Households with hard floors and a few rugs want them swept, vacuumed, wiped damp and treated with UV-C light without doing the work themselves. They need a floor-cleaning robot that does all four in one pass, goes under low sofas and beds, and finds its way back to our present charging dock. Owners empty it daily, clear hair from it by hand and sometimes tread on it. Children and pets are about, so the light must never shine at anyone who picks the robot up.

We are a contract maker of plastic household appliances. Our mould tools take two side actions at most, and final assembly is by hand with plain screwdrivers.

| Need | Target or limit |
|---|---|
| Volume | 50,000 a year |
| Factory cost | €65 at most |
| Height | 85 mm at most |
| Width of the body | 360 mm at most |
| Mass, empty | 3.0 kg at most |
| Supply | 14.4 V, 22 W on average, 90 minutes a charge |
| Suction at the fan | 1,300 Pa |
| Dirt held | 250 mL at least |
| Water held | 150 mL at least |
| Travel speed | 0.25 m/s at least |
| Ramps and door sills | 12° and 12 mm |
| Sweeping past the widest side | 10 mm at least |
| Push on furniture before it turns away | 5 N at most |
| Foot on top | 250 N, no lasting harm |
| Dock | two sprung contacts 72 mm apart; two coded infrared beams |
| Adapter | 19 V, 1 A, plug 5.5 x 2.1 mm |
| Safety | IEC 60335-2-2; no UV-C when lifted |

---

**Fitting four jobs under 85 mm**

1. *Working load.* I allow 2.6 kg empty, 0.18 kg of water and 0.1 kg of dirt: 2.9 kg. A 12° ramp then asks for 2.9 x 9.81 x sin 12° = 5.9 N of thrust, before the drag of the wet cloth.

2. *Finding the way.* A laser scanner on the roof maps best, but the body is 77 mm high and the limit leaves 8 mm for it. It also strains the €65. I use a gyroscope, wheel encoders, five infrared boards and a bumper, and accept less exact paths.

3. *The fan beside the bin.* Stacked over the bin, the 20.5 mm blower would make the robot 61.7 + 20.5 + 14 = 96 mm high. It goes behind the left wheel, and the bin gives up that corner. About 14,000 mm² x 22.9 mm below the filter still gives 320 mL of room. The water tank lies under the bin, where the belly steps up.

4. *The battery ahead of the wheels.* Water and dirt sit at the tail. A 200 g pack there too, 153 mm further back, would move the centre of mass 200 x 153 / 2,600 = 12 mm rearward and unload the front caster. Four 18650 cells therefore lie flat behind the caster, with the main board above them.

**Keeping the tyres on the floor**

5. *Drive.* Each 65 mm tyre has a brushed 3 W motor and three spur stages: 44/12 x 48/12 x 45/12 = 55. At 5,000 rpm the wheel turns at 91 rpm, or 0.31 m/s. Rated wheel torque is 0.17 N m, so two tyres push 2 x 0.17 / 0.0325 = 10.5 N against the 5.9 N. At the 0.5 N m peak the last mesh carries 0.5 / 0.018 = 28 N, about 24 MPa at the tooth root (4.8 mm face, module 0.8, form factor 0.3).

6. *Suspension.* Fixed wheels would hang in the air once the belly rides on a sill. The gear case is therefore a swinging arm, pivoted 57 mm ahead of the axle, with 22 mm of drop. Its spring pulls about 9.3 N at a 44 mm lever, which gives 7 N at the tyre. At full drop only about 2 N is left, because the spring shortens and its lever shrinks. The case is PC-ABS, since it is structure as well as housing.

7. *A foot on top.* Ribs under the roof stand 0.8 mm over the tyres. Under a foot they come down on the rubber and spare the arms. The arm's upper stop is a post of the top shell that stands on an ear of the wheel cover, 67.5 mm behind the pivot, so play there is not magnified at the tyre.

**Picking up dirt**

8. *Roller.* A 7 W motor through 48/12 x 24/14 = 6.86 turns it at 1,150 rpm. Bristles reach 1.2 mm past the floor and rubber blades 0.8 mm. A floating head would follow carpet better, but costs a hinge and a flexible air joint, so the housing is fixed.

9. *Side brushes.* Their tips reach 175 mm from the centreline and the rubber strip 162.7 mm, so they sweep 12.3 mm past the side. Their drives share the first two gears with the wheels. Each of those gears is used four times a robot, 200,000 a year from one tool, which serves the cost aim.

10. *Air.* A bought 1,300 Pa blower draws from the roller through bin, mesh and pleated filter. Foam closes the joints, and a rubber flap falls shut behind the dirt.

**Water and light without harm**

11. *Wetting.* A pump and valve would allow metering, but cost a motor, a driver and hoses. Three felt wicks under 1.5 mm holes are meant to pass 1 to 2 mL a minute, to be measured. The water can't be shut off, so the tank must come off after mopping. If nobody is there, it drips on and someone may slip, so a rimmed rubber mat, 400 x 600 mm, comes in the box and lies under dock and robot. A full tank's 162 mL stands 162,000 / 240,000 = 0.7 mm deep on it, and the rim is 3 mm high. A robot that stops elsewhere still wets the floor there. That danger stays open: the tank needs a valve that shuts when the robot stands.

12. *UV-C.* UV-C LEDs shine through quartz ahead of the roller. Their supply runs through both lift switches, so either wheel dropping puts them out. Switches that opened only beyond a 12 mm sill would let light escape under a raised edge, so these are pressed just 0.5 mm past their switching point. The arm's fin meets them 7 mm above its pivot, and I estimate that they open at 0.5 x 57 / 7 = 4 mm of drop. A raised nose leaves the wheels down, so the main board also cuts the lamp when the nose's cliff sensor loses the floor. It does so at a smaller gap than the one that it takes for stairs, so on sills the lamp goes out and the robot drives on; its motors stop when both switches stay open for two seconds.

**Touch, charge and wiring**

13. *Bumper.* It slides 3 mm back and floats 1.5 mm sideways. A corner knock thus moves a striker (3 + 1.5) x sin 45° = 3.2 mm at most, which its 0.2 mm gap and the plunger's 3 mm stroke take with 0.02 mm left. Tolerances eat that up, so the bumper's 3 mm slide must be shortened. Each switch faces its own corner at 45°, so glancing knocks register. A straight push trips after (0.2 + 0.7) / cos 45° = 1.3 mm, where the two springs give 2.5 N.

14. *Supply.* 14.4 V x 2.6 Ah = 37 Wh, or 1.7 h at 22 W. Two floor plates 72 mm apart meet the dock, and a side jack takes the adapter. The middle infrared receiver looks down a narrow tunnel to find the line between the dock's beams.

15. *Looms.* Most run under the roof, clear of the arms; in use only the wheel motors' looms flex. Cliff sensor, button and fan leads all have four wires, so each kind gets its own plug series and can't go into another's socket.

**How the pieces are made**

- Shells, cases, bin, tank, gears: injection moulded, which 50,000 a year pays for. Walls are mostly 1.8 to 2.2 mm with 0.6° of draft.
- Chassis and top shell: two slides each, for the pivot bores and for the vents. The chassis' spring pegs are cored through windows from below, which saves a third slide.
- Axles, pivot pins and hinge pin: cold-headed steel, nickel plated.
- Tyres and brush arms: TPE moulded over their hubs.
- Roller core and blades: extruded and cut to length.
- Gaskets, flap, wicks, cloth: die-cut.
- Charge plates: stamped brass.
- Bought: motors and their brass pinions, gear pins, blower, cells, bearings, bushes, switches, glass, quartz, filter, screws, dock mat.

**Order of assembly and service**

1. Build wheel, side brush and roller modules on the bench.
2. Fit charge plates, caster, lamp, cliff sensors and bumper switches to the chassis.
3. Drop in the wheel modules, press in the pivot pins from outside and hook the springs.
4. Screw down side drives, roller module, blower, duct and boards.
5. Screw the top shell on from below; slide on the bumper and close it with its retaining strip.
6. Fit battery, hatch, roller, guard and brushes; then bin and tank.

For cleaning, bin, tank, roller guard and caster come off by hand. The battery needs two screws undone, and each side brush one.

**Check against the brief**

- Volume: not shown. Moulding suits 50,000 a year, but mould cycles and hand assembly have to be timed.
- Cost: not costed; shared gears, wicks and gyroscope serve it. Parts, tools and labour must be summed against the €65.
- Height: met, 77 mm; 82 to 85 mm with the taller bin.
- Width: met, 325 mm over the rubber strip.
- Mass: met on an estimate of 2.6 kg. The glass top takes 0.45 kg of it.
- Run time: met, 1.7 h if the mean draw is 22 W; that draw is to be tested. With everything at full speed it falls to about an hour.
- Suction: met at the fan by its rating; less reaches the roller.
- Dirt: missed if it lies level. The bin has 320 mL of room, but 250 mL spread evenly lies 250,000 / 14,000 = 18 mm deep, and the inlet's top edge is only 14 mm above the bin's floor. The inlet's lower edge, now 5 mm up, must rise 13 mm to clear the dirt, and the bin with it. The 8 mm of air over its lid and the 8 mm of height left allow that.
- Water: met by the sum. The tank has about 180 mL of room, but the filler's rim hangs 5 mm below the roof, and the air that it traps would leave room for only about 100 mL in a level tank. A 3 mm hole in the roof lets that air out. Water can then rise to the plug's seat, 10.8 of the 12 mm inside: about 180 x 10.8 / 12 = 162 mL, to be measured; splashing has to be tested.
- Speed: met, 0.31 m/s.
- Ramp: thrust met with 4.6 N to spare; grip and cloth drag to be tested, above all at the ramp's foot, where the tail bears on the floor and the springs press each tyre down with 7 N or less.
- Sill: to be tested. The bumper clears 17.7 mm, but a square 12 mm edge would meet the steep upper part of the caster's dome, and tyre force falls with drop. Two skids on the chassis, beside the caster, lift the nose first; their slope of 33° has to be tried.
- Sweeping past the side: met, 12.3 mm.
- Push on furniture: 2.5 N from the springs; switch force and friction to be tested. At 0.31 m/s, though, the robot brings 0.5 x 2.9 x 0.31² = 0.14 J and the springs take 0.008 J, so 5 N is missed unless the infrared boards slow it first; to what speed has to be worked out. A purely sideways push gives a switch 1.5 x sin 45° = 1.1 mm. The bumper's strikers stand 0.2 mm from the switches, so 0.2 + 0.7 = 0.9 mm is enough, if tolerances, still to be summed, stay within 0.16 mm; a gap of 0.5 mm would ask for 1.2 mm and fail.
- Foot load: to be tested.
- Dock and adapter: contact spacing and plug met; docking to be tested.
- Plain screwdrivers: missed. The pivot pins need pressing and the jack's nut an 11 mm spanner; the buyer has yet to be asked for both.
- Lamp cut-out: missed until it is proved. A wheel's switch opens at 4 mm of drop, when a tail raised about the caster stands 4 x 266 / 121 = 9 mm up. How much light gets out by then, at what height the nose's sensor cuts the lamp on light and dark floors, and the safety standard are to be tested. If light escapes, the lamp needs an opaque skirt.
- Weak spot: the floor passes the 14 mm lamp window in 0.045 s, so the UV-C dose is small and its effect unproven. It has to be worked out from the LEDs' output and tried on germs; if it falls short, the lamp board needs stronger LEDs.

**Open points**

- Not yet in the model that follows: the taller bin. The roller's throat, the filter, the fan's duct and the roof have to be worked out with it. The dock mat, bought to the size given, isn't drawn either.
- To be found by trial: the nose sensor's limit for the lamp, and the slope of the caster's skids.
- These, the tank's valve, the bumper's shorter slide and all that the check leaves open hold up the robot's release.

design.py (build123d, millimetres) builds the pieces and their assembly, and ends with product, the parts list, where each made piece names the folder of its shop programs. Its other words: bodies: what moves as one, the first standing still; joins: how the copies of a body hold; joints: a tree, each at 0 in the pose drawn; stops: copies that meet at the end of a range; couples: gears, screws, belts and cables; followers: pushed along until they touch; rolls: how it runs on the floor; springs: their two ends; cables: drawn only; order: each copy with the way it comes from, and how far; show: about six seconds of the product at work; along: threaded on before the wire is fixed; limbs: a latch, tab or flap that bends as part of its piece; yearly: how many are made in a year; spec: the ratings, loads, sizes and flows of such a product; drives: what moves each axis. Part 1 of 4:

FILE: design.py
"""UV-C robot vacuum cleaner. The nose points to -x, the robot's left side is -y."""

import functools
import math

from build123d import *


# ---------------------------------------------------------------- mouldings and screws
WALL, THIN = 2.2, 1.8
DRAFT = 0.6
SLOPE = math.tan(math.radians(DRAFT))
SMALL_PILOT, SMALL_HOLE, SMALL_BOSS = 1.7, 2.4, 4.8  # for 2.2 thread-forming screws
LARGE_PILOT, LARGE_HOLE, LARGE_BOSS = 2.3, 3.2, 6.2  # for 2.9 thread-forming screws
BOARD = 1.6
SIDES = (-1, 1)  # left, right

# ---------------------------------------------------------------- outside
BODY_R, CREASE_R, TOP_R = 160, 158.6, 154.7
SKIRT, CREASE, TOP = 19, 62, 75.7
SHELL_FRONT = 21
FRONT_X, FRONT_R = 5, 152  # the body's wall behind the bumper
BELLY, BELLY_R, RAMP_TOP = 10, 126, 17.5
FLOOR, DECK = BELLY + WALL, SKIRT + WALL
CHASSIS_PARTING, CHASSIS_RIM, DECK_R = 20, 36, 157.1
STEP_OUTER, STEP_INNER, STEP_Y = 40, 67, 101  # where the belly steps up over the tank
LEDGE, ROOF, PANEL_SEAT, SPRUE = 74.6, 70, 72.2, (0, 12)
PANEL_R, PANEL, TAPE = 139, 3, 0.5
BUTTON_X, BUTTON_D, BUTTON_TRAVEL, BUTTON_PLAY = -80, 22, 0.3, 0.4
BUTTON_Z, BUTTON_BOARD_Z, BUTTON_SCREW_Y = ROOF - BUTTON_PLAY, 62, 17
VENT_FIRST, VENT_PITCH, VENT_COLUMNS = 9.3, 2.1, 18  # degrees round the skirt
VENT_TOP, VENT_STEP, VENT_ROWS = 48, 2.9, 7
VENT_D, DIMPLE_D, DIMPLE_DEPTH, VENT_OPEN = 3, 2.5, 1.1, (26.5, 38.5)
JACK, JACK_FACE, JACK_POCKET = (36, 55.5), 152.5, 12  # (x, z) in the right wall
MAIN_SWITCH, MAIN_SWITCH_SEAT = (-46, 66), 14.8  # in a pocket of the belly

BUMPER_LOW, BUMPER_SEAM, BUMPER_TOP, BUMPER_END = 17.7, 23.3, 77, 13.7
BUMPER_STEP_R, BUMPER_BAND_R, BUMPER_TOP_R, BUMPER_LIP_R = 159, 158, 154, 146
BUMPER_TRAVEL, BUMPER_FLOAT = 3, 1.5  # back, and to either side; both together stay within the switches' stroke
BUMPER_BOSS_R, BUMPER_BOSS_D, BUMPER_BOSS_ANGLES = 155, 5, (12, 42, 78)
RETAINER_R, RETAINER_TOP = 152.5, 19.7
RUBBER_R, RUBBER_TONGUE, RUBBER_TOP, RUBBER_END = 162.7, 24.6, 30.5, 8
RUBBER_BARBS = (0, 28, -28, 56, -56, 70, -70)
WINDOW_Y, WINDOW_LOW, WINDOW_TOP, WINDOW_CORNER = 132.5, 32, 58.5, 3
BUMPER_SPRING_Y, BUMPER_SPRING_Z, BUMPER_SPRING_X, SPRING_PEG = 22, 27.5, (-154.5, -138), 4
BUMPER_SPRING = dict(wire=0.45, outer=5.6, active_coils=10, free_length=20, fitted_length=BUMPER_SPRING_X[1] - BUMPER_SPRING_X[0])
BUMPER_SWITCH, BUMPER_SWITCH_TURN, STRIKER_GAP = (-130, 48.5, 25), 45, 0.2  # each switch faces its own corner
SWITCH_HOLES, SWITCH_H, PLUNGER_TIP, PLUNGER_STROKE = 6.5, 4.4, 9, 3

# ---------------------------------------------------------------- gears: (module, pinion, wheel)
STAGE_1, STAGE_2, WHEEL_STAGE, BRUSH_STAGE = (0.5, 12, 44), (0.6, 12, 48), (0.8, 12, 45), (0.8, 12, 36)
ROLLER_STAGE_1, ROLLER_STAGE_2 = (0.8, 12, 48), (0.8, 14, 24)
SHIFT, BACKLASH = 0.3, 0.16  # in modules
GEAR_ROOM, GEAR_PIN, GEAR_BORE, CASE_WALL = 10.3, 2, 2.1, 2
PIN_SEAT, DEEP_SEAT = 0.9, 2.9  # the gears' pins are pressed in on the motor's side, and end in blind seats
PRESS, LEAD_IN = 0.05, 0.3  # of bushes and bearings, and the chamfer of their seats
MOTOR_HOLES, MOTOR_PILOT = 17, 6.4


def centres(stage):
    return stage[0] * (stage[1] + stage[2]) / 2


def ratio(stage):
    return stage[2] / stage[1]


def toward(point, distance, angle):
    return point[0] + distance * math.cos(math.radians(angle)), point[1] + distance * math.sin(math.radians(angle))


def both(points):
    """Points of the right side, and their like on the left."""
    return [(x, side * y) for side in SIDES for x, y in points]


def train(output, stages, angles):
    """The axes of a gear train, from the output back to the motor."""
    axes = [output]
    for stage, angle in zip(stages, angles):
        axes.append(toward(axes[-1], centres(stage), angle))
    return axes


def phases(start, stages, angles):
    """How far each gear of a train is turned, so that teeth stand in gaps."""
    turns = [start]
    for stage, angle in zip(stages, angles):
        turns.append(angle + 180 + 180 / stage[1] - (turns[-1] - angle) * ratio(stage))
    return turns


# ---------------------------------------------------------------- wheel modules; points are (x, z)
WHEEL_D, WHEEL_W, WHEEL_Y, RIM_D, TREAD, TREAD_BLOCKS = 65, 18, 115, 57, 1.5, 24
AXLE = (15, WHEEL_D / 2)
AXLE_D, AXLE_HEX, AXLE_END, AXLE_LENGTH, AXLE_HEX_LENGTH = 5.95, 5, 111.7, 25.6, 6.8
COLLAR_D, COLLAR = 7.6, (0.2, 1.2)  # the gear is pressed up to it; from the inner bush
WHEEL_STAGES, WHEEL_ANGLES = (WHEEL_STAGE, STAGE_2, STAGE_1), (177.5, 187.5, 113)
WHEEL_AXES = train(AXLE, WHEEL_STAGES, WHEEL_ANGLES)
WHEEL_MOTOR, WHEEL_MOTOR_L = WHEEL_AXES[3], 31
WHEEL_ROOM = (19.4, 15.6, 12.2, 12.6)  # round each axis, inside the case
CASE_Y = 125.5
GEARS_Y = CASE_Y + CASE_WALL
COVER_Y = GEARS_Y + GEAR_ROOM
CASE_SCREWS, EAR_D = [(-3, 56.5), (-15, 14.7), (27, 53), (-41.5, 30)], 7
PIVOT, PIVOT_D, ARM_DROP, HEEL = (-42, 20), 4, 22, 14
CHEEKS, LUG_END, FIN_X = ((91, 96), (128, 131.5)), 96.4, -46
PIVOT_SEAT, PIVOT_LENGTH, PIVOT_KNURL = 92.5, 51, 4  # the pin goes in through the side wall, which grips its knurl
SADDLE_Z = WHEEL_D + 0.8  # a foot on the robot sets these ribs down on the tyres, and spares the arms
STOP_POST, STOP_Z = (25.5, 138.8), CASE_SCREWS[2][1] + EAR_D / 2  # the arm's upper stop stands on the wheel cover's ear, and keeps the tyre off the ribs
WELL_TOP, WELL_FRONT = 40, -48.4  # where the wheel boxes' walls of chassis and top shell meet
ARM_POST, SPRING_TOWER_X, ARM_SPRING_Y, HOOK_POST_D = (-33, 64), 46, 131.5, 5.1
SPRING_TOWER_TOP = ARM_POST[1] + 2.5
ARM_SPRING_X = (ARM_POST[0] + 2.5, SPRING_TOWER_X - 2.6)
ARM_SPRING = dict(wire=0.8, outer=7, active_coils=42, free_length=48, fitted_length=ARM_SPRING_X[1] - ARM_SPRING_X[0])
LIFT_SWITCH, LIFT_PRESS = (-53.6, 107, 25.5), 1.2  # it opens at 4 of the wheel's 22 of drop
ENCODER_Y = CASE_Y - WHEEL_MOTOR_L - 1.5

# ---------------------------------------------------------------- side brushes and caster
BRUSH, BRUSH_R, BRUSH_POSE = (-87, 95), 80, (197, 187)
HUB_R, HUB_LOW, HUB_TOP = 12, 9.8, 16
BRUSH_SQUARE, BRUSH_BUSH, FELT = 5, (10, 7, 3), (9, 6.9, 1)  # rings are (outside, bore, length)
DISH_Z, DISH_R = 16.5, (22, 40)
BRUSH_STAGES, BRUSH_ANGLES = (BRUSH_STAGE, STAGE_2, STAGE_1), (242, 320, 28)
BRUSH_AXES = train(BRUSH, BRUSH_STAGES, BRUSH_ANGLES)
BRUSH_MOTOR, BRUSH_MOTOR_L, BRUSH_MOTOR_TURN = BRUSH_AXES[3], 19.5, 115
BRUSH_ROOM = (15.6, 15.4, 12, 11.6)
BRUSH_FLOOR = 21.3
BRUSH_LID = BRUSH_FLOOR + GEAR_ROOM
BRUSH_SCREWS = [(-65, 99), (-114.5, 69), (-76, 49)]
CASTER_X, CASTER_TRAIL, CASTER_D, CASTER_W = -112, 6, 18, 12
CASTER_AXLE = (3, 24)  # diameter and length
DOME_R, DOME_LOW, FORK_TOP, CUP_R, CUP_TOP, SOCKET_TOP = 19, 4, 27, 20, 28, 38
CASTER_SKID_Y = (21.2, 23.2)  # between the caster's cup and the charge plates
STEM_D, STEM_LOW, STEM_TOP, STEM_GROOVE, STEM_RING = 4.95, 21, 41, (SOCKET_TOP + 0.05, SOCKET_TOP + 1.25), (4, 0.8)

# ---------------------------------------------------------------- roller module; points are (x, z)
ROLLER_R, ROLLER_Y, ROLLER_POSE = 19.7, (-75, 72.5), 45
ROLLER_PRESS, BLADE_R = 1.2, 19.3  # the floor bends the bristles by 1.2 and the blades by 0.8
ROLLER = (38, ROLLER_R - ROLLER_PRESS)
CORE_D, CORE_SQUARE, FLANGE, STUB, ROLLER_PIN = 16, 8, 1.5, 5.4, (2.97, 16)  # the pin slides into its bearing
CORE_LENGTH = ROLLER_Y[1] - ROLLER_Y[0] - 2 * FLANGE
TUNNEL_R, TUNNEL_Y, CAP, CAP_Y, CAP_POCKET_END = 20.3, (-76, 79), 14, (76, 83), 90
THROAT_X, THROAT_Y, THROAT_Z = 64.9, 56, (28, 37)
HOUSING_SCREWS = [(10.5, -40), (10.5, 62), (63.8, -66), (63.8, 66)]
ROLLER_STAGES, ROLLER_ANGLES = (ROLLER_STAGE_2, ROLLER_STAGE_1), (135, 135)
ROLLER_AXES = train(ROLLER, ROLLER_STAGES, ROLLER_ANGLES)
ROLLER_MOTOR, ROLLER_MOTOR_L, ROLLER_MOTOR_HOLES, ROLLER_MOTOR_Y = ROLLER_AXES[2], 38, 16, -87.5
ROLLER_ROOM = (11.2, 20.5, 14.3)
DRIVE_Y, DRIVE_COVER_Y = TUNNEL_Y[0] - 2, -95.6
DRIVE_SCREWS, DRIVE_COVER_SCREWS = [(12.5, DECK), (34.5, 44.5)], [(-0.5, 31), (33, 54.5), (49.5, 37)]
BAY_X = (15.2, STEP_INNER - WALL)  # the roller's opening in the belly
GUARD_Z, GUARD_HOOKS_Y, SQUEEGEE_TIP, SQUEEGEE_ROOT = (7.6, 9.8), (-58, 0, 77), 54, 58.6
GUARD_PEGS, GUARD_PEG_D = [(11.3, -25), (11.3, 30)], 2.4
MOUTH, MOUTH_Z, LIP, SKIDS, SKID_PITCH = 18.4, 4.5, 1.6, 6, 28  # half the guard's opening, and the lip round it
SQUEEGEE_Y, SQUEEGEE_TAB_X, SQUEEGEE_TAB, SQUEEGEE_TABS = 73, 61.7, (1.4, 3), 8

# ---------------------------------------------------------------- bin, fan and tank
BIN_FRONT, BIN_LEFT, BIN_RIGHT, BIN_WING_X, BIN_WING_Y, BIN_R = 67.2, -65.5, 103, 110, 108.8, 159.4
BIN_LOW, BIN_SEAM, BIN_TOP, LID_DRAFT = DECK + 0.1, 44, 61.7, 1.5
TRAY_LOW, TRAY_FLOOR, TRAY_TOP, FILTER, FILTER_H = 41, 47.5, 53, (75, 113, -56, 90), 7
FOAM, FOAM_SQUEEZED, MOUTH_FOAM = 1.5, 1.05, 3.5  # the seals of tray and filter, and those of the bin's two mouths
TRAY_GAP, FILTER_LOW = THIN + FOAM_SQUEEZED, TRAY_FLOOR + FOAM_SQUEEZED
OUTLET_Y, OUTLET_Z = (-104, -80), (49, 58.5)
HINGE_X, HINGE_Y, HINGE_PIN, CLASP_X, CLASP_Z, CLASP_BEND = 70, 106, (2, 36), 75, 29.5, 4.5
FLAP_T, FLAP_LAP, FLAP_OPEN = 0.3, 2, 60
TRAY_GRIP = (121, 122.4, 30, 60)
LATCH_SEAT, LATCH_SCREWS, LATCH_W, LATCH_PRESS = 58, [(123, -4.5), (123, 4.5)], 18, 5  # it bends by so many degrees
THUMB_X, THUMB_W, LATCH_PAD_X, LATCH_PAD_W, LATCH_END = 142.5, 22, 148, 35, 157.5  # the notch in the top shell, and the latch's pad under it
FAN, FAN_R, FAN_LOW, FAN_TOP, FAN_EYE = (80.5, -96.3), 27, 23.5, 44, 24
FAN_SCREWS = [toward(FAN, 32.5, angle) for angle in (45, 225)]
DUCT_Y, DUCT_Z, DUCT_X = (-110.5, -78), (45.4, 61.5), (64, 107.7)
TANK_R, TANK_LOW, TANK_JOINT, TANK_TOP = 159, 3, 4.8, 18.6
TANK_FRONT, TANK_EAR_X, TANK_EAR_Y, WEDGE_X = 68, 54, 102, 42
RAIL_Y, RAIL_X, RAIL_FOOT = (106.3, 108.3), (58, 98), 10
CATCH_X, CATCH_Y = (48.3, 51.5), (134.3, 141)
KEY_X, KEY_TOP, KEY_INNER, KEY_TRAVEL = (56.3, 71.5), 14.5, 124, 2.2  # the tank's ribbed latches
KEY_SPRING_X, KEY_SPRING_Y = 64, (KEY_INNER - KEY_TRAVEL, 141)  # from the tank's inner stop into the latch
KEY_SPRING = dict(wire=0.5, outer=5.6, active_coils=11, free_length=24.5, fitted_length=KEY_SPRING_Y[1] - KEY_SPRING_Y[0])
PLUG, PLUG_D, PLUG_SEAT = (122, -60), 12, 15.6
AIR_HOLE, AIR_HOLE_D = (110, 0), 3  # lets out the air under the tank's roof while it is filled
WICKS, WICK_D, WICK_PROUD = [(95, -60), (95, 0), (95, 60)], 8, 0.5  # dense felt that presses into the cloth
WICK_T, METER_D = 3, 1.5  # a hole over each wick meters the water, 1 to 2 mL a minute in all
WELD_RIDGE, TONGUE, TONGUE_PLAY = (0.8, 0.35), 1.2, 0.15  # the energy director's foot and height; the tongue lines up the halves
CLOTH_X, CLOTH_R, CLOTH_T = 71, 159.5, 3.8  # the floor squeezes its pile to 3
HOOK_TAPES, HOOK_TAPE = [(80, -70), (80, 70), (140, 0)], (12, 60, 0.8)

# ---------------------------------------------------------------- electrics
BATTERY_X, BATTERY_Y, BATTERY_ROOF = (-87.5, -18.5), 38.5, 32.3
PLUG_BAY, BATTERY_PLUG_X, BATTERY_PLUG_Y = (-60.5, 48), (-53, -28), 43
HATCH_SCREW, CABLE_CLIP = (-64.5, 44), (58, 94)
MAIN_X, MAIN_Y, MAIN_Z = (-100, -8), 54, 41
MAIN_SCREWS = both([(-82, 33), (-26, 33)])
LAMP_X, LAMP_WINDOW, LAMP_PANE, LAMP_SCREW_Y, LAMP_Z = -4, (14, 60), (19, 66, 1.5), 39, 21
INSULATOR = 0.3
PLATE, PLATE_SIDE, PLATE_T, PLATE_TAB = (-108, 36), 16, 0.5, 9
PLATE_BLADE, PLATE_SLIT, PLATE_LAP = (2.8, 7), 1, 2.5  # a blade for a 2.8 x 0.5 push-on terminal, between two prongs
IR_R, IR_Z, IR_PEG = math.hypot(*BRUSH), 42, 6
IR_HOOD_X, IR_HOOD_H, IR_HOOD_WALL, IR_FINS, IR_TAB = (1.2, 21), 9.8, 1.2, (3.8, 11), 1.4
IR_ANGLES = [k * math.degrees(math.atan2(BRUSH[1], -BRUSH[0])) / 2 for k in (-2, -1, 0, 1, 2)]
CLIFF_R, CLIFF_ANGLES, CLIFF_TOPS, CLIFF_SIZE, CLIFF_H, CLIFF_SCREW = 145.2, (-64.3, 0, 64.3), (25, 27, 25), (20, 8), 11.4, -13.5
CLIFF_CELL_X, CLIFF_CELL, CLIFF_LEDGE = 4.7, (8, 5.4), 0.8
LEFT_EDGE, RIGHT_EDGE, FRONT_EDGE, REAR_EDGE = 5 - MAIN_Y, MAIN_Y - 5, MAIN_X[0] + 5, MAIN_X[1] - 5
PLUGS = {  # the main board's sockets
    **{f"{side} {name}": (x, y) for side, y in (("left", LEFT_EDGE), ("right", RIGHT_EDGE)) for name, x in (("ir", -89), ("bumper", -79.2), ("cliff", -70.5), ("brush", -60.5), ("lift", -51.5), ("wheel", -39))},
    "roller": (-25.8, LEFT_EDGE), "fan": (REAR_EDGE - 1, -43.5), "switch": (-26, RIGHT_EDGE - 1.5),
    **{name: (FRONT_EDGE, y) for name, y in (("mid left ir", -37), ("plates", -24), ("nose ir", -12), ("nose cliff", 0), ("jack", 11), ("button", 22), ("mid right ir", 37))},
    "lamp": (REAR_EDGE, -32), "battery": (REAR_EDGE - 2, 28),
}
ZH, PH, XH, VH = (1.5, 4.5), (2, 6), (2.5, 7), (3.96, 9.4)  # pitch and height of the JST sockets
IR_PLUG, CLIFF_PLUG, ENCODER_PLUG, LAMP_PLUG, BUTTON_PLUG = (-6.5, 0), (0, 0), (0, 14.5), (0, 0), (18, 0)
TOWERS = [((-2, 145), CHASSIS_RIM), ((-128, 33), 50), ((-13, 62), 50), ((57, 136), 50)]  # the top shell's screws, and where they meet it


# ================================================================ sketches and features
def outline(*points):
    """A face from corner to corner; four numbers are an arc through the first pair to the second."""
    edges, at = [], points[0]
    for point in (*points[1:], points[0]):
        if len(point) == 4:
            edges.append(Edge.make_three_point_arc(at, point[:2], point[2:]))
        elif math.dist(at, point) > 1e-6:
            edges.append(Edge.make_line(at, point))
        at = point[-2:]
    face = Face(Wire(edges))
    return Sketch([face if face.normal_at().Z > 0 else -face])


def rect(x0, x1, y0, y1, corner=0):
    with BuildSketch() as sketch:
        with Locations(((x0 + x1) / 2, (y0 + y1) / 2)):
            Rectangle(abs(x1 - x0), abs(y1 - y0))
        if corner:
            fillet(sketch.vertices(), corner)
    return sketch.sketch


def rects(x0, x1, y0, y1, corner=0):
    """A rectangle on the right side, and its like on the left."""
    return repeated(rect(x0, x1, (y0 - y1) / 2, (y1 - y0) / 2, corner), both([(0, (y0 + y1) / 2)]))


def square(side, corner=0):
    return rect(-side / 2, side / 2, -side / 2, side / 2, corner)


def discs(d, points=((0, 0),)):
    with BuildSketch() as sketch:
        with Locations(*points):
            Circle(d / 2)
    return sketch.sketch


def hexagon(across_flats):
    with BuildSketch() as sketch:
        RegularPolygon(across_flats / 2, 6, major_radius=False)
    return sketch.sketch


def repeated(sketch, places):
    with BuildSketch() as pattern:
        with Locations(*places):
            add(sketch)
    return pattern.sketch


def around(sketch, count, start=0):
    return repeated(sketch, [Rot(0, 0, start + k * 360 / count) for k in range(count)])


def hull(points, radii):
    """A taut line round circles."""
    circles, ring = list(zip(points, radii)), []
    for angle in range(360):
        outer = max(circles, key=lambda c: c[0][0] * math.cos(math.radians(angle)) + c[0][1] * math.sin(math.radians(angle)) + c[1])
        ring += [outer] * (not ring or ring[-1] != outer)
    ring = ring[:-1] if ring[0] == ring[-1] else ring
    leaves = [math.degrees(math.atan2(q[1] - p[1], q[0] - p[0]) - math.acos((r - s) / math.dist(p, q))) for (p, r), (q, s) in zip(ring, ring[1:] + ring[:1])]
    path = []
    for (centre, r), come, go in zip(ring, leaves[-1:] + leaves, leaves):
        path += [toward(centre, r, come), (*toward(centre, r, come + (go - come) % 360 / 2), *toward(centre, r, go))]
    return outline(*path)


def teeth(module, count, shift):
    """A spur gear's outline at 20 degrees, with a tooth on +x."""
    pressure, pitch = math.radians(20), module * count / 2
    base, tip, root = pitch * math.cos(pressure), pitch + module * (1 + shift), pitch - module * (1.25 - shift)
    involute = lambda r: math.tan(math.acos(base / r)) - math.acos(base / r)
    thickness = module * (math.pi / 2 + 2 * shift * math.tan(pressure) - BACKLASH / 2)
    half = lambda r: math.degrees(thickness / (2 * pitch) + involute(pitch) - involute(max(r, base)))
    foot = max(base, root)
    middle, path = (foot + tip) / 2, []
    for k in range(count):
        at = lambda r, way: toward((0, 0), r, k * 360 / count + way * half(r))
        path += [at(root, -1), at(foot, -1), (*at(middle, -1), *at(tip, -1)), at(tip, 1), (*at(middle, 1), *at(foot, 1)), at(root, 1)]
    return outline(*path)


def pinion_teeth(stage):
    return teeth(stage[0], stage[1], SHIFT)


def wheel_teeth(stage):
    return teeth(stage[0], stage[2], -SHIFT)


def prism(sketch, start, end, draft=DRAFT, along="Z"):
    """The sketch extruded from start, where it has its size, to end; it narrows by the draft. Along Y its axes are x and z, along X they are y and z."""
    plane, sign = {"Z": (Plane.XY, 1), "Y": (Plane.XZ, -1), "X": (Plane.YZ, 1)}[along]
    plane = plane.offset(sign * start)
    way, solids = plane.z_dir * math.copysign(1, sign * (end - start)), []
    for face in sketch.faces():
        solid = extrude(plane * face, amount=abs(end - start), dir=way, mode=Mode.PRIVATE).solid()
        walls = [f for f in solid.faces() if abs(f.normal_at().dot(way)) < 0.5]
        solids.append(solid.draft(walls, Plane(plane.origin, z_dir=way), draft) if draft else solid)
    return solids


def pad(sketch, start, end, draft=DRAFT, along="Z"):
    add(prism(sketch, start, end, draft, along))


def pocket(sketch, start, end, draft=DRAFT, along="Z"):
    add(prism(sketch, start, end, draft, along), mode=Mode.SUBTRACT)


def trim(sketch, start, end, draft=0, along="Z"):
    add(prism(sketch, start, end, draft, along), mode=Mode.INTERSECT)


def holes(d, points, start, end, along="Z"):
    pocket(discs(d, points), start, end, 0, along)


def lead_in(d, points, mouth, way, along="Z"):
    """The chamfer at the mouth of holes that run along the axis (1) or against it (-1)."""
    pocket(discs(d + 2 * LEAD_IN, points), mouth, mouth + way * LEAD_IN, 45, along)


def seats(d, points, mouth, end, along="Z"):
    """Holes with a lead-in."""
    holes(d, points, mouth, end, along)
    lead_in(d, points, mouth, math.copysign(1, end - mouth), along)


def pilots(d, points, start, end, along="Z"):
    """Cored holes for thread-forming screws, from their mouths."""
    pocket(discs(d + 0.1, points), start, end, DRAFT, along)


def turned(*profile, at=(0, 0), mode=Mode.ADD):
    """A profile of (radius, z) revolved about an upright axis."""
    revolve(Pos(*at) * Rot(0, 0, 90) * (Plane.XZ * outline(*profile)), Axis((*at, 0), (0, 0, 1)), mode=mode)


def round_nose(radius, angle, centre=0):
    """A place on a circle, so many degrees from the nose toward the right, with its x pointing outward."""
    return Pos(centre, 0) * Rot(0, 0, 180 - angle) * Pos(radius, 0)


def spot(place, x=0, y=0):
    return tuple((place * Pos(x, y)).position)[:2]


def left_hand(right):
    with BuildPart() as left:
        add(right)
        mirror(about=Plane.XZ, mode=Mode.REPLACE)
    return left.part


IR_PLACES = [round_nose(IR_R, angle) for angle in IR_ANGLES]
CLIFF_PLACES = [round_nose(CLIFF_R, angle, FRONT_X) * Rot(0, 0, 90 if angle < 0 else -90) for angle in CLIFF_ANGLES]
BUMPER_BOSSES = both([spot(round_nose(BUMPER_BOSS_R, angle)) for angle in BUMPER_BOSS_ANGLES])
BUMPER_SWITCH_PLACES = [Pos(BUMPER_SWITCH[0], side * BUMPER_SWITCH[1], BUMPER_SWITCH[2]) * Rot(0, 0, 180 - side * BUMPER_SWITCH_TURN) for side in SIDES]
LIFT_SWITCH_PLACES = [Pos(LIFT_SWITCH[0], side * LIFT_SWITCH[1], LIFT_SWITCH[2]) for side in SIDES]

# ================================================================ chassis
def ramp(r):
    """The belly's height at a radius from the front circle's centre."""
    run, rise = FRONT_R - BELLY_R, RAMP_TOP - BELLY
    bend = (run**2 + rise**2) / (2 * rise)
    return BELLY + bend - math.sqrt(bend**2 - (r - BELLY_R) ** 2)


@functools.cache
def tub(inset, top):
    """The dished belly and its wall; with an inset, the room inside."""
    r, middle = FRONT_R - inset, (BELLY_R + FRONT_R) / 2
    lean = (top - CHASSIS_PARTING) * SLOPE * (inset / WALL * 2 - 1)
    with BuildPart() as body:
        turned((0, BELLY + inset), (BELLY_R, BELLY + inset), (middle, ramp(middle) + inset, r, ramp(r) + inset), (r, CHASSIS_PARTING), (r + lean, top), (0, top), at=(FRONT_X, 0))
        step = rect(STEP_OUTER - inset, 200, -200, 200) - rect(0, STEP_INNER - inset, inset - STEP_Y, STEP_Y - inset)
        pocket(step, SKIRT + inset, 0, DRAFT * (inset / WALL * 2 - 1))
        for at in both([BRUSH]):
            turned((0, 0), (DISH_R[1] + 3, 0), (DISH_R[1] + 3, BELLY - 1 + inset), (DISH_R[0], DISH_Z + inset), (0, DISH_Z + inset), at=at, mode=Mode.SUBTRACT)
    return body.part


def battery_bay(grow=0):
    """The pack's room, and on its right that of its plug."""
    rear = BATTERY_X[1] + grow
    return rect(BATTERY_X[0] - grow, rear, -BATTERY_Y - grow, BATTERY_Y + grow, 2 + grow) + rect(PLUG_BAY[0] - grow, rear, 0, PLUG_BAY[1] + grow, 2 + grow)


def hatch_ears(grow=0):
    x, y = HATCH_SCREW
    ear = lambda side, end: rect(x - 4.5 - grow, end + grow, side * (BATTERY_Y - 4), side * (y + 4.5 + grow), 3 + grow)
    return ear(-1, x + 4.5) + ear(1, PLUG_BAY[0] + 8)


def switch_pocket(grow=0):
    x, y = MAIN_SWITCH
    return rect(x - 8.5 - grow, x + 8.5 + grow, y - 11.5 - grow, y + 11.5 + grow, 1.5 + grow)


def rail_feet(more=0):
    return rects(RAIL_X[0] - more, RAIL_X[0] + RAIL_FOOT + more, RAIL_Y[1], RAIL_Y[1] + 3.7 + more) + rects(RAIL_X[1] - RAIL_FOOT - more, RAIL_X[1] + more, RAIL_Y[1], RAIL_Y[1] + 3.7 + more)


def switch_points(places, way):
    return [spot(place, 0, way * SWITCH_HOLES / 2) for place in places]


TYRE_GAP_Y = (WHEEL_Y - WHEEL_W / 2 - 2, WHEEL_Y + WHEEL_W / 2 + 2)
TYRE_GAP_X = (AXLE[0] - WHEEL_D / 2 - 2, AXLE[0] + WHEEL_D / 2 + 2)
IR_POSTS, CLIFF_POSTS = [spot(place) for place in IR_PLACES[1:4]], [spot(place, CLIFF_SCREW) for place in CLIFF_PLACES]
SPRING_TOWERS, LAMP_POSTS = both([(SPRING_TOWER_X, ARM_SPRING_Y)]), both([(LAMP_X, LAMP_SCREW_Y)])
ROOT = BELLY + 0.5  # posts and ribs start inside the floor


def wheel_wells():
    """Walls round the tyres, the arms' cheeks and stops, and the towers of their springs."""
    (pivot_x, pivot_z), (front, rear), inner = PIVOT, TYRE_GAP_X, TYRE_GAP_Y[0]
    with BuildPart() as wells:
        pad(rects(front - 2.2, rear + 1, inner - 2.2, inner + 1) + rects(front - 2.2, front + 1, inner, CASE_Y - 2), ROOT, 24.5)
        pad(rects(-8.5, rear + 2.4, inner - 2.4, inner + 1) + rects(rear - 1, rear + 2.4, inner, ARM_SPRING_Y), ROOT, WELL_TOP)
        for y0, y1 in (*CHEEKS, (PIVOT_SEAT + PIVOT_LENGTH - PIVOT_KNURL, FRONT_R)):
            pad(rects(pivot_x - 4.2, pivot_x + 3.8, y0, y1), ROOT, pivot_z + 3.7)
        pad(rects(FIN_X - 2.6, FIN_X, 116, 124) + rects(FIN_X - 10, FIN_X - 1, 119, 121), pivot_z + 12, pivot_z + 5, -DRAFT)
        pad(rects(FIN_X - 2.7, FIN_X - 0.3, 115.9, 124.1) + rects(FIN_X - 10.1, FIN_X - 1, 118.9, 121.1), pivot_z + 5, ROOT, -DRAFT)
        pad(rects(pivot_x + HEEL - 4, pivot_x + HEEL + 3, 117, 123), ROOT, pivot_z - HEEL * math.sin(math.radians(ARM_DROP)) - 2, 0)
        pad(discs(7, SPRING_TOWERS), ARM_POST[1] - 4, SKIRT + 1, -DRAFT)
        pad(discs(HOOK_POST_D, SPRING_TOWERS), SPRING_TOWER_TOP, ARM_POST[1] - 4, -DRAFT)
        pad(rects(SPRING_TOWER_X + 2, SPRING_TOWER_X + 11, ARM_SPRING_Y - 3.5, ARM_SPRING_Y - 2), 48, SKIRT + 1, -DRAFT)
    return wells.part


def chassis_bays():
    """The battery's bay with the main board's posts on its roof, the caster's cup, the lamp's frame and the floor's ribs."""
    (x, y), caster = HATCH_SCREW, [(CASTER_X, 0)]
    pane = lambda more: rect(LAMP_X - LAMP_PANE[0] / 2 - more, LAMP_X + LAMP_PANE[0] / 2 + more, -LAMP_PANE[1] / 2 - more, LAMP_PANE[1] / 2 + more)
    with BuildPart() as bays:
        pad(battery_bay(WALL), ROOT, BATTERY_ROOF + 2)
        pad(hatch_ears(THIN), ROOT, FLOOR + THIN, 0)
        pad(discs(LARGE_BOSS, both([HATCH_SCREW])) + rects(x - 1, x + 1, BATTERY_Y + 1, y), FLOOR, 22.5)
        pad(discs(SMALL_BOSS + 0.4, MAIN_SCREWS), BATTERY_ROOF + 1, MAIN_Z)
        pad(discs(2 * CUP_R + 4, caster), ROOT, CUP_TOP + 2)
        pad(rect(CASTER_X + CUP_R - 1, BATTERY_X[0] - 1, -8, 8), ROOT, CUP_TOP + 1.8)
        pad(discs(10, caster), CUP_TOP + 1, SOCKET_TOP)
        pad(switch_pocket(THIN), ROOT, MAIN_SWITCH_SEAT + THIN)
        pad(pane(2.4) - pane(1), FLOOR - 0.1, FLOOR + 2.6, 0)
        pad(rects(-33.4, -32, BATTERY_Y + 1, CHEEKS[0][0] + 2) + rects(-32.5, BAY_X[0] - 1, 49, 50.4) + rects(-32.5, 4, 77, 78.4), ROOT, FLOOR + 4)
        pad(rect(BAY_X[0] - 2, BAY_X[0] + 1, -66, TUNNEL_Y[1] + 2) + discs(LARGE_BOSS, HOUSING_SCREWS[:2]), ROOT, DECK)
        pad(discs(LARGE_BOSS + 0.4, HOUSING_SCREWS[2:]), ROOT, DECK, 0)
        # the bin's side guides and front stop
        pad(rect(BIN_FRONT + 1, BIN_WING_X - 2, BIN_LEFT - 2.2, BIN_LEFT - 0.1) + rect(BIN_FRONT - 2.2, BIN_WING_X - 2, BIN_RIGHT + 0.1, BIN_RIGHT + 2.2), SKIRT + 1, CLASP_Z - 4.7)
        pad(rect(STEP_INNER - 1.9, BIN_FRONT + 0.15, 86, 98), SKIRT + 1, 27)
    return bays.part


def chassis_posts():
    """Towers for the top shell's screws; posts of the switches, side drives, sensors, lamp and fan; abutments of the bumper's springs."""
    seat, y = BUMPER_SPRING_X[1], BUMPER_SPRING_Y
    with BuildPart() as posts:
        for at, top in TOWERS:
            pad(discs(9.1, both([at])), top, ROOT, -DRAFT)
        (side_x, side_y), top = TOWERS[0]
        pad(rects(side_x - 4.4, side_x + 4.4, side_y, FRONT_R), top, ROOT, -DRAFT)
        for places, top in ((BUMPER_SWITCH_PLACES, BUMPER_SWITCH[2]), (LIFT_SWITCH_PLACES, LIFT_SWITCH[2])):
            flat = [Pos(0, 0, -top) * place for place in places]
            pad(discs(SMALL_BOSS, switch_points(places, 1)) + repeated(rect(-1.4, 1.4, -SWITCH_HOLES / 2 - 2, SWITCH_HOLES / 2), flat), top, ROOT, -DRAFT)
            pad(discs(2.2, switch_points(places, -1)), top, top + 3, 0)
        pad(discs(LARGE_BOSS, both(BRUSH_SCREWS)), BRUSH_LID - THIN, ROOT, -DRAFT)
        pad(discs(5.2, IR_POSTS) + repeated(rect(-1, 1, 0, IR_PEG + 1.2), IR_PLACES[1:4]), IR_Z, ROOT, -DRAFT)
        pad(discs(1.8, [spot(place, 0, IR_PEG) for place in IR_PLACES[1:4]]), IR_Z, IR_Z + BOARD + IR_TAB, 0)
        for at, top in zip(CLIFF_POSTS, CLIFF_TOPS):
            pad(discs(SMALL_BOSS, [at]), top - THIN, ROOT, -DRAFT)
        pad(discs(SMALL_BOSS, LAMP_POSTS), LAMP_Z - THIN, ROOT, -DRAFT)
        pad(discs(LARGE_BOSS, FAN_SCREWS), FAN_TOP - 3.5, SKIRT + 1, -DRAFT)
        pad(rects(seat, seat + 2.4, y - 4, y + 4) + rects(seat + 1, seat + 8, y - 1, y + 1), BUMPER_SPRING_Z + 3.5, ROOT, -DRAFT)
    return posts.part


def spring_notches():
    return prism(rects(-170, BUMPER_SPRING_X[1] - 0.3, BUMPER_SPRING_Y - 4.5, BUMPER_SPRING_Y + 4.5), BUMPER_SPRING_Z - 4, 40, -DRAFT)


def chassis_shell():
    """Belly, front wall and rear deck, with the lugs that guide the bumper and the tank's rails and catches."""
    (boss_x, boss_y), y = BUMPER_BOSSES[-1], BUMPER_SWITCH[1]
    front, rear, foot = boss_x - BUMPER_BOSS_D / 2, boss_x + BUMPER_BOSS_D / 2 + BUMPER_TRAVEL, boss_y - BUMPER_BOSS_D / 2
    # the ramps at the foot of the front lugs lead the bumper back to the middle
    lug = outline((front - 4.5, foot - 4), (front + 2.5, foot - 3), (front + 2.5, foot - 2.5), (front, foot), (front, boss_y - 0.2), (front - 4.5, boss_y - 0.6))
    with BuildPart() as shell:
        add(tub(0, CHASSIS_RIM))
        add([tub(WALL, CHASSIS_RIM + 1), *spring_notches()], mode=Mode.SUBTRACT)
        pocket(rect(SHELL_FRONT - 0.5, 200, -200, 200), DECK, 50, -DRAFT)
        pocket(rects(-160, BUMPER_SWITCH[0] + 3, y - 6, y + 13), BUMPER_SWITCH[2] - 1, 40, -DRAFT)
        pad((discs(2 * DECK_R) & rect(SHELL_FRONT + WALL + 0.5, 200, -200, 200)) - discs(2 * FRONT_R - WALL, [(FRONT_X, 0)]), SKIRT, DECK, 0)
        pad(lug + lug.mirror(Plane.XZ) + rects(rear, rear + 6, 148.4, 153.6) + rects(-153.4, -145.3, 9, 15), RETAINER_TOP + 0.2, RETAINER_TOP + 2.4, 0)
        pad(rects(*RAIL_X, *RAIL_Y), SKIRT, TANK_TOP - 4)
        pad(rail_feet() + rects(RAIL_X[0] + 0.1, RAIL_X[0] + RAIL_FOOT, RAIL_Y[1] - 1, RAIL_Y[1]) + rects(RAIL_X[1] - RAIL_FOOT, RAIL_X[1] - 0.1, RAIL_Y[1] - 1, RAIL_Y[1]), TANK_TOP - 4, TANK_TOP - THIN - 0.1, 0)
        pad(rects(*CATCH_X, *CATCH_Y), SKIRT, BELLY)
        # skids beside the caster, which lift the nose over sills before they reach its dome
        for side in SIDES:
            pad(outline((-137.4, 14), (-122, DOME_LOW), (-101, DOME_LOW), (-92, BELLY + 1), (-121, BELLY + 1)), side * CASTER_SKID_Y[0], side * CASTER_SKID_Y[1], 0, "Y")
        pocket(rail_feet(0.3), SKIRT, DECK, 0)
    return shell.part


def chassis_openings():
    """Ways through the floor for wheels, roller, brushes, lamp, cliff sensors, hooks and tabs."""
    with BuildPart() as openings:
        pad(rects(*TYRE_GAP_X, *TYRE_GAP_Y) + rects(-36, STEP_OUTER - 1.5, CASE_Y - 1, COVER_Y + CASE_WALL + 0.5), BELLY - 1, 41, -DRAFT)
        roller = rect(*BAY_X, DRIVE_Y - 1, TUNNEL_Y[1] + 2.4) + rect(ROLLER[0] - 9.6, ROLLER[0] + 9.6, 0, CAP_POCKET_END + 2.4) + rect(7, 52, DRIVE_COVER_Y - 2.6, DRIVE_Y + 0.5)
        pad(roller - discs(LARGE_BOSS, HOUSING_SCREWS[2:]), BELLY - 0.1, DECK + 0.5, -DRAFT)
        pad(repeated(rect(BAY_X[0] - 4.8, BAY_X[0] - 2, -4.5, 4.5), [(0, y) for y in GUARD_HOOKS_Y]), BELLY, FLOOR, 0)
        pad(discs(GUARD_PEG_D + 0.2, GUARD_PEGS), BELLY, FLOOR, 0)
        pad(rect(LAMP_X - LAMP_WINDOW[0] / 2, LAMP_X + LAMP_WINDOW[0] / 2, -LAMP_WINDOW[1] / 2, LAMP_WINDOW[1] / 2, 2), BELLY, FLOOR, 0)
        pad(discs(14.8, both([BRUSH])), DISH_Z - 1, DISH_Z + 3, 0)
        pad(repeated(rect(-CLIFF_SIZE[0] / 2 - 0.05, CLIFF_SIZE[0] / 2 + 0.05, -CLIFF_SIZE[1] / 2 - 0.05, CLIFF_SIZE[1] / 2 + 0.05, 1), CLIFF_PLACES), BELLY, DECK, -DRAFT)
        tabs = [(PLATE[0] + way * (PLATE_SIDE / 2 - 0.3), PLATE[1]) for way in SIDES]
        pad(repeated(rect(-0.5, 0.5, -PLATE_TAB / 2 - 0.2, PLATE_TAB / 2 + 0.2), both(tabs)), BELLY - 1, FLOOR + 1, 0)
    return openings.part


@functools.cache
def chassis_hollows():
    """All that is cored from below: battery bay, caster cup, the switch's pocket, the towers, and a window under each spring's peg."""
    with BuildPart() as hollows:
        pad(battery_bay(), BELLY, BATTERY_ROOF)
        pad(hatch_ears(), BELLY, FLOOR, 0)
        pad(discs(LARGE_PILOT + 0.1, both([HATCH_SCREW])), FLOOR, 21)
        pad(discs(2 * CUP_R, [(CASTER_X, 0)]), BELLY, CUP_TOP)
        pad(switch_pocket(), BELLY, MAIN_SWITCH_SEAT)
        pad(Pos(*MAIN_SWITCH) * rect(-6.45, 6.45, -9.55, 9.55), MAIN_SWITCH_SEAT, MAIN_SWITCH_SEAT + THIN, 0)
        pad(discs(3.4, both(BRUSH_SCREWS[1:])), DISH_Z, BELLY - 1, -DRAFT)
        pad(rects(BUMPER_SPRING_X[1] - SPRING_PEG - 0.1, BUMPER_SPRING_X[1], BUMPER_SPRING_Y - 2.1, BUMPER_SPRING_Y + 2.1), BUMPER_SPRING_Z, BELLY - 1, -DRAFT)
        for at, top in TOWERS:
            pad(discs(6.1, both([at])), top - 2, BELLY - 1, -DRAFT)
        pad(discs(3.4, SPRING_TOWERS), SPRING_TOWER_TOP - 9, SKIRT - 0.1, -DRAFT)
        pad(discs(2.6, IR_POSTS[::2]), IR_Z - 9, BELLY - 1, -DRAFT)
    return hollows.part


def chassis_bores():
    with BuildPart() as bores:
        for at, top in TOWERS:
            pad(discs(LARGE_HOLE, both([at])), top, top - 2, 0)
        pad(discs(STEM_D + 0.2, [(CASTER_X, 0)]), SOCKET_TOP, CUP_TOP, 0)
        for d, points, top, bottom in (
            (SMALL_PILOT, SPRING_TOWERS, SPRING_TOWER_TOP, SPRING_TOWER_TOP - 7),
            (LARGE_PILOT, both(BRUSH_SCREWS), BRUSH_LID - THIN, DISH_Z + 2),
            (LARGE_PILOT, HOUSING_SCREWS, DECK, FLOOR - 0.5),
            (LARGE_PILOT, FAN_SCREWS, FAN_TOP - 3.5, DECK),
            (SMALL_PILOT, IR_POSTS, IR_Z, IR_Z - 7.5),
            (SMALL_PILOT, MAIN_SCREWS, MAIN_Z, BATTERY_ROOF + 2),
            *[(SMALL_PILOT, [at], top - THIN, 16.3) for at, top in zip(CLIFF_POSTS, CLIFF_TOPS)],
            (SMALL_PILOT, LAMP_POSTS, LAMP_Z - THIN, FLOOR),
            (SMALL_PILOT, switch_points(BUMPER_SWITCH_PLACES, 1), BUMPER_SWITCH[2], 16),
            (SMALL_PILOT, switch_points(LIFT_SWITCH_PLACES, 1), LIFT_SWITCH[2], 18),
        ):
            pad(discs(d + 0.1, points), top, bottom)
        pad(rect(BATTERY_X[1] - 13, BATTERY_X[1] - 1, BATTERY_Y, PLUG_BAY[1] - 0.6, 1), BATTERY_ROOF, BATTERY_ROOF + 2, 0)  # for the battery's lead
    return bores.part


def pivot_bore(side):
    """It ends in a shoulder, with a hole for the drift that pushes the pin out."""
    bore, drift = [prism(discs(d, [PIVOT]), side * y, side * 200, 0, "Y")[0] for d, y in ((PIVOT_D, PIVOT_SEAT), (2.2, CHEEKS[0][0] - 1))]
    return bore + drift


@functools.cache
def make_chassis():
    seat = BUMPER_SPRING_X[1]
    with BuildPart() as chassis:
        add([*wheel_wells().solids(), *chassis_bays().solids(), *chassis_posts().solids()])
        add(tub(WALL / 2, 80), mode=Mode.INTERSECT)
        add(chassis_shell())
        add([chassis_openings(), chassis_hollows()], mode=Mode.SUBTRACT)
        pad(discs(4, [(side * BUMPER_SPRING_Y, BUMPER_SPRING_Z) for side in SIDES]), seat + 1, seat - SPRING_PEG, 0, "X")
        add([chassis_bores(), pivot_bore(-1), pivot_bore(1)], mode=Mode.SUBTRACT)
    return chassis.part


def make_battery_hatch():
    with BuildPart() as hatch:
        pad(battery_bay(-0.3) + hatch_ears(-0.3), BELLY, FLOOR, 0)
        pad(rect(BATTERY_X[0] + 2, BATTERY_X[1] - 2, 2 - BATTERY_Y, BATTERY_Y - 2, 2) - rect(BATTERY_X[0] + 3.4, BATTERY_X[1] - 3.4, 3.4 - BATTERY_Y, BATTERY_Y - 3.4, 1), FLOOR, FLOOR + 0.8, 0)
        holes(LARGE_HOLE, both([HATCH_SCREW]), BELLY, FLOOR)
        holes(6, both([HATCH_SCREW]), BELLY, BELLY + 1)
    return hatch.part

def plate_section(lap, folded=False):
    """A charge plate across its two tabs, whose prongs are folded outward over the floor once it is in."""
    x, t, high = PLATE_SIDE / 2, PLATE_T, PLATE_T + WALL
    bend = lambda r: (x - 2 * t + r * math.sqrt(0.5), 2 * t - r * math.sqrt(0.5))
    tip = [(x, high), (x + lap, high), (x + lap, high + t), (x - t, high + t)] if folded else [(x, high + t + lap), (x - t, high + t + lap)]
    half = outline((0, 0), (x - 2 * t, 0), (*bend(2 * t), x, 2 * t), *tip, (x - t, 2 * t), (*bend(t), x - 2 * t, t), (0, t))
    return half + half.mirror(Plane.YZ)


def make_charge_plate(folded=True):
    with BuildPart() as plate:
        pad(plate_section(-PLATE_T - 0.6), -PLATE_TAB / 2, PLATE_TAB / 2, 0, "Y")
        pad(plate_section(PLATE_BLADE[1]), -PLATE_BLADE[0] / 2, PLATE_BLADE[0] / 2, 0, "Y")
        for side in SIDES:
            pad(plate_section(PLATE_LAP, folded), side * (PLATE_BLADE[0] / 2 + PLATE_SLIT), side * PLATE_TAB / 2, 0, "Y")
        pad(rect(1.6 - PLATE_SIDE / 2, PLATE_SIDE / 2 - 1.6, -PLATE_SIDE / 2, PLATE_SIDE / 2, 1), 0, PLATE_T, 0)
    return plate.part


# ================================================================ top shell
def skirt_r(z):
    return BODY_R + (CREASE_R - BODY_R) * (z - SKIRT) / (CREASE - SKIRT)


@functools.cache
def shell_body(inset):
    """The top shell as a solid; with an inset, the room inside."""
    low, ceiling = (0, LEDGE - 2) if inset else (SKIRT, TOP)
    band = CREASE_R + (TOP_R - CREASE_R) * (ceiling - CREASE) / (TOP - CREASE)
    with BuildPart() as body:
        turned((0, low), (skirt_r(low) - inset, low), (CREASE_R - inset, CREASE), (band - inset, ceiling), (0, ceiling))
        trim(rect(SHELL_FRONT + inset - (SKIRT - low) * SLOPE, 200, -200, 200), low, 80, DRAFT)
        low, ceiling = (0, ceiling) if inset else (CHASSIS_RIM, LEDGE)
        wall = lambda z: FRONT_R - inset + (CHASSIS_RIM - z) * SLOPE
        eaves = [(wall(ceiling), ceiling)] if inset else [(wall(ceiling - 4), ceiling - 4), (wall(ceiling) - 1.2, ceiling)]  # room for the bumper's band to float
        front = revolve(Pos(FRONT_X, 0) * (Plane.XZ * outline((0, low), (wall(low), low), *eaves, (0, ceiling))), Axis((FRONT_X, 0, 0), (0, 0, 1)), mode=Mode.PRIVATE)
        add(front & prism(rect(-200, 60, -200, 200), 0, 80, 0)[0])
        if inset:
            holes(2 * PANEL_R + 6, [(0, 0)], ROOF, 80)
        else:
            pad(discs(2 * PANEL_R + 5), LEDGE - 1, TOP, 0)
    return body.part


def shell_gaps():
    """The bin's mouth, the gap that the infrared boards look through, and the one over the chassis' rim."""
    return [
        *prism(rect(100, 200, -BIN_WING_Y - 0.4, BIN_WING_Y + 0.4), CREASE, 0, -DRAFT),
        *prism(rect(-200, -60, -WINDOW_Y + 6, WINDOW_Y - 6), WINDOW_TOP, 0, -DRAFT),
        *prism(rect(0, SHELL_FRONT + WALL + 2, -FRONT_R + 0.6, FRONT_R - 0.6), CHASSIS_RIM, 0, -DRAFT),
    ]


def vents(side):
    """Pins of one slide: open holes over the fan's mouth, and dimples elsewhere."""
    pins = []
    for row in range(VENT_ROWS):
        z = VENT_TOP - row * VENT_STEP
        for column in range(VENT_COLUMNS - 1 + row % 2):
            angle = VENT_FIRST + VENT_PITCH * (column + 0.5 * (1 - row % 2))
            is_open = side < 0 and VENT_OPEN[0] < angle < VENT_OPEN[1] and row < VENT_ROWS - 1
            x, y = toward((0, 0), skirt_r(z), 90 - angle)
            d, deep = (VENT_D, 4.4) if is_open else (DIMPLE_D, DIMPLE_DEPTH)
            if side < 0 or math.dist((x, z), JACK) > JACK_POCKET / 2 + 2.5:
                pins.append(Solid.make_cylinder(d / 2, 8, Plane((x, side * (y - deep), z), z_dir=(0, side, 0))))
    return pins


def jack_pad():
    """The flat inside the right wall that the jack's nut bears on."""
    return prism(rect(JACK[0] - 7.5, JACK[0] + 7.5, JACK_FACE - THIN, 170), JACK[1] - 7.5, LEDGE - 0.6, -DRAFT)[0] & shell_body(WALL / 2)


def thumb_notch(grow=0):
    return rect(THUMB_X - grow, 170, -THUMB_W / 2 - grow, THUMB_W / 2 + grow, 3 + grow)


def wheel_boxes():
    """Walls that hang from the roof round each tyre and part it from the boards, with an arch for the motor's swing."""
    inner, rear, thick = TYRE_GAP_Y[0] - 2.2, TYRE_GAP_X[1] + 1.7, 1.3
    dropped = spot(Pos(*PIVOT) * Rot(0, 0, -ARM_DROP), WHEEL_MOTOR[0] - PIVOT[0], WHEEL_MOTOR[1] - PIVOT[1])
    with BuildPart() as boxes:
        pad(rects(WELL_FRONT + 0.5, rear, inner, inner + thick) + rects(rear - thick, rear, inner, CASE_Y + 1), WELL_TOP + 0.3, LEDGE, -DRAFT)
        pad(rects(WELL_FRONT, WELL_FRONT + thick, inner, FRONT_R), CHASSIS_RIM, LEDGE, -DRAFT)
        pocket(hull([WHEEL_MOTOR, dropped, ((WHEEL_MOTOR[0] + dropped[0]) / 2, 10)], [13.6, 13.6, 19]), -WHEEL_Y, WHEEL_Y, 0, "Y")
        pad(repeated(rects(-0.7, 0.7, inner + 1, WHEEL_Y + WHEEL_W / 2), [(AXLE[0] + 4 * k, 0) for k in (-1, 0, 1)]), SADDLE_Z, LEDGE, -DRAFT)
        add(shell_body(WALL / 2), mode=Mode.INTERSECT)
    return boxes.part


@functools.cache
def make_top_shell():
    button, button_posts = [(BUTTON_X, 0)], both([(BUTTON_X, BUTTON_SCREW_Y)])
    with BuildPart() as shell:
        add(shell_body(0))
        add(shell_body(WALL), mode=Mode.SUBTRACT)
        add(jack_pad())
        add(shell_gaps(), mode=Mode.SUBTRACT)
        add([wheel_boxes(), prism(thumb_notch(2), CREASE, LEDGE, -DRAFT)[0] & shell_body(WALL / 2)])
        pocket(thumb_notch(), CREASE, TOP, -1)
        for at, top in TOWERS:
            pad(discs(LARGE_BOSS, both([at])), top, LEDGE - 1.6, -DRAFT)
        pad(rects(TOWERS[0][0][0] - 3, TOWERS[0][0][0] + 3, TOWERS[0][0][1], FRONT_R - 1.8), CHASSIS_RIM + 0.5, LEDGE - 1.6, -DRAFT)
        # ribs that stiffen the roof and keep the bin down
        pad(rect(BIN_FRONT, 140, -51, -49.8) + rect(BIN_FRONT, 120, 84, 85.2) + rect(BIN_FRONT, BIN_FRONT + 1.2, -51, 85.2), CREASE, LEDGE - 1.6, -DRAFT)
        pad(rect(WELL_FRONT, BIN_FRONT + 0.5, -0.6, 0.6) + rect(WELL_FRONT, WELL_FRONT + 1.2, -102.5, 102.5) + rect(23, 24.2, -102.5, 102.5), ROOF - 4, ROOF + 0.5, -DRAFT)
        pad(discs(SMALL_BOSS, button_posts), BUTTON_BOARD_Z + BOARD, ROOF + 0.5, -DRAFT)
        pad(discs(LARGE_BOSS, both([STOP_POST])), STOP_Z, LEDGE - 1.6, -DRAFT)
        pocket(discs(3.2, both([STOP_POST])), STOP_Z, ROOF)
        pocket(discs(2 * PANEL_R + 2), PANEL_SEAT, TOP, -1)
        pad(discs(18, both([(AXLE[0], WHEEL_Y - 1)])), PANEL_SEAT, PANEL_SEAT + TAPE - 0.1, 0)  # the panel backs the saddles
        holes(8, [SPRUE], ROOF - 1, TOP)  # the sprue is drilled out
        holes(BUTTON_D + 0.5, button, ROOF - 1, TOP)
        pilots(SMALL_PILOT, button_posts, BUTTON_BOARD_Z + BOARD, ROOF + 0.5)
        for at, top in TOWERS:
            pilots(LARGE_PILOT, both([at]), top, min(top + 21, ROOF + 0.5))
        add(vents(-1) + vents(1), mode=Mode.SUBTRACT)
        pocket(discs(JACK_POCKET, [JACK]), JACK_FACE, BODY_R, -DRAFT, "Y")
        holes(8.2, [JACK], JACK_FACE, JACK_FACE - 3, "Y")
    return shell.part


def make_top_panel():
    with BuildPart() as panel:
        pad(discs(2 * PANEL_R) - discs(BUTTON_D + 2, [(BUTTON_X, 0)]), 0, PANEL, 0)
        chamfer(panel.faces().sort_by(Axis.Z)[-1].edges(), 0.4)
    return panel.part


def make_panel_tape():
    with BuildPart() as tape:
        pad(discs(2 * PANEL_R - 2) - discs(2 * PANEL_R - 26), 0, TAPE, 0)
    return tape.part


def make_button():
    """It stands on its switch; z = 0 is the top of the flange, which has play under the shell's roof."""
    high = TOP - BUTTON_Z
    with BuildPart() as button:
        turned((0, high), (BUTTON_D / 2 - 0.6, high), (BUTTON_D / 2 - 0.05, high - 0.6), (BUTTON_D / 2, 0), (BUTTON_D / 2 + 1.5, 0), (BUTTON_D / 2 + 1.5, -1.4), (BUTTON_D / 2 - 1.5, -1.4), (BUTTON_D / 2 - 1.6, high - 1.6), (0, high - 1.6))
        pad(discs(3), high - 1, BUTTON_BOARD_Z + BOARD + 5 - BUTTON_Z)
    return button.part


# ================================================================ bumper
def bumper_r(z):
    return BODY_R + (BUMPER_STEP_R - BODY_R) * (z - BUMPER_SEAM) / (CREASE - 1 - BUMPER_SEAM)


def bumper_cone(inset, low=BUMPER_SEAM - 10, top=CREASE - 1):
    with BuildPart() as cone:
        turned((0, low), (bumper_r(low) - inset, low), (bumper_r(top) - inset, top), (0, top))
    return cone.part


def bumper_side(end=BUMPER_END):
    """The bumper seen from the side: its ends lean forward above the crease."""
    return outline((-200, 0), (end + 0.4, 0), (end - 0.3, CREASE), (end - 1.8, BUMPER_TOP + 1), (-200, BUMPER_TOP + 1))


def window_shape(grow):
    return rect(-WINDOW_Y - grow, WINDOW_Y + grow, WINDOW_LOW - grow, WINDOW_TOP + grow, max(WINDOW_CORNER + grow, 1))


def window_prism(grow):
    return prism(window_shape(grow), -80, -170, 0.55, "X")[0]


@functools.cache
def make_bumper():
    under = BUMPER_TOP - 2.1
    with BuildPart() as bumper:
        turned((BODY_R, BUMPER_SEAM), (BUMPER_STEP_R, CREASE - 1), (BUMPER_STEP_R - 0.3, CREASE - 0.2), (BUMPER_BAND_R, CREASE), (BUMPER_TOP_R, BUMPER_TOP), (BUMPER_LIP_R, BUMPER_TOP), (BUMPER_LIP_R, under),
               (BUMPER_TOP_R - 1.6, under), (BUMPER_BAND_R - WALL + 0.2, CREASE - 0.6), (BUMPER_STEP_R - WALL, CREASE - 1), (BODY_R - WALL, BUMPER_SEAM))
        trim(bumper_side(), -200, 200, along="Y")
        pocket(rect(-200, RUBBER_END, -200, 200), BUMPER_SEAM, RUBBER_TONGUE, 0)
        add(window_prism(0), mode=Mode.SUBTRACT)
        # screw bosses, spring seats and the strikers of the switches
        places = [round_nose(BUMPER_BOSS_R, side * angle) for side in SIDES for angle in BUMPER_BOSS_ANGLES]
        seat, y = BUMPER_SPRING_X[0], BUMPER_SPRING_Y
        inside = repeated(rect(0, 4, -1.2, 1.2), places) + rects(-170, seat, y - 4.2, y + 4.2) + rects(-170, seat + 2, y - 4.2, y - 3) + rects(-170, seat + 2, y + 3, y + 4.2)
        face = PLUNGER_TIP + STRIKER_GAP
        striker = Pos(*BUMPER_SWITCH[:2]) * Rot(0, 0, 180 - BUMPER_SWITCH_TURN) * (rect(face, face + 1.6, -2, 4.6) + rect(face + 1, face + 20, 0.2, 2))
        inside += [striker, striker.mirror(Plane.XZ)]
        pad(inside & discs(2 * BODY_R - 2.4), RUBBER_TOP, RUBBER_TONGUE + 0.1)
        (x, y), r = BUMPER_BOSSES[-1], BUMPER_BOSS_D / 2 + 0.08  # the rear bosses have a flat for the chassis' lugs
        pad(discs(2 * r, BUMPER_BOSSES) + rects(x - r, x, y - r, y, 0.3), RUBBER_TOP, RETAINER_TOP)
        pilots(SMALL_PILOT, BUMPER_BOSSES, RETAINER_TOP, RUBBER_TOP - 1.5)
    return bumper.part
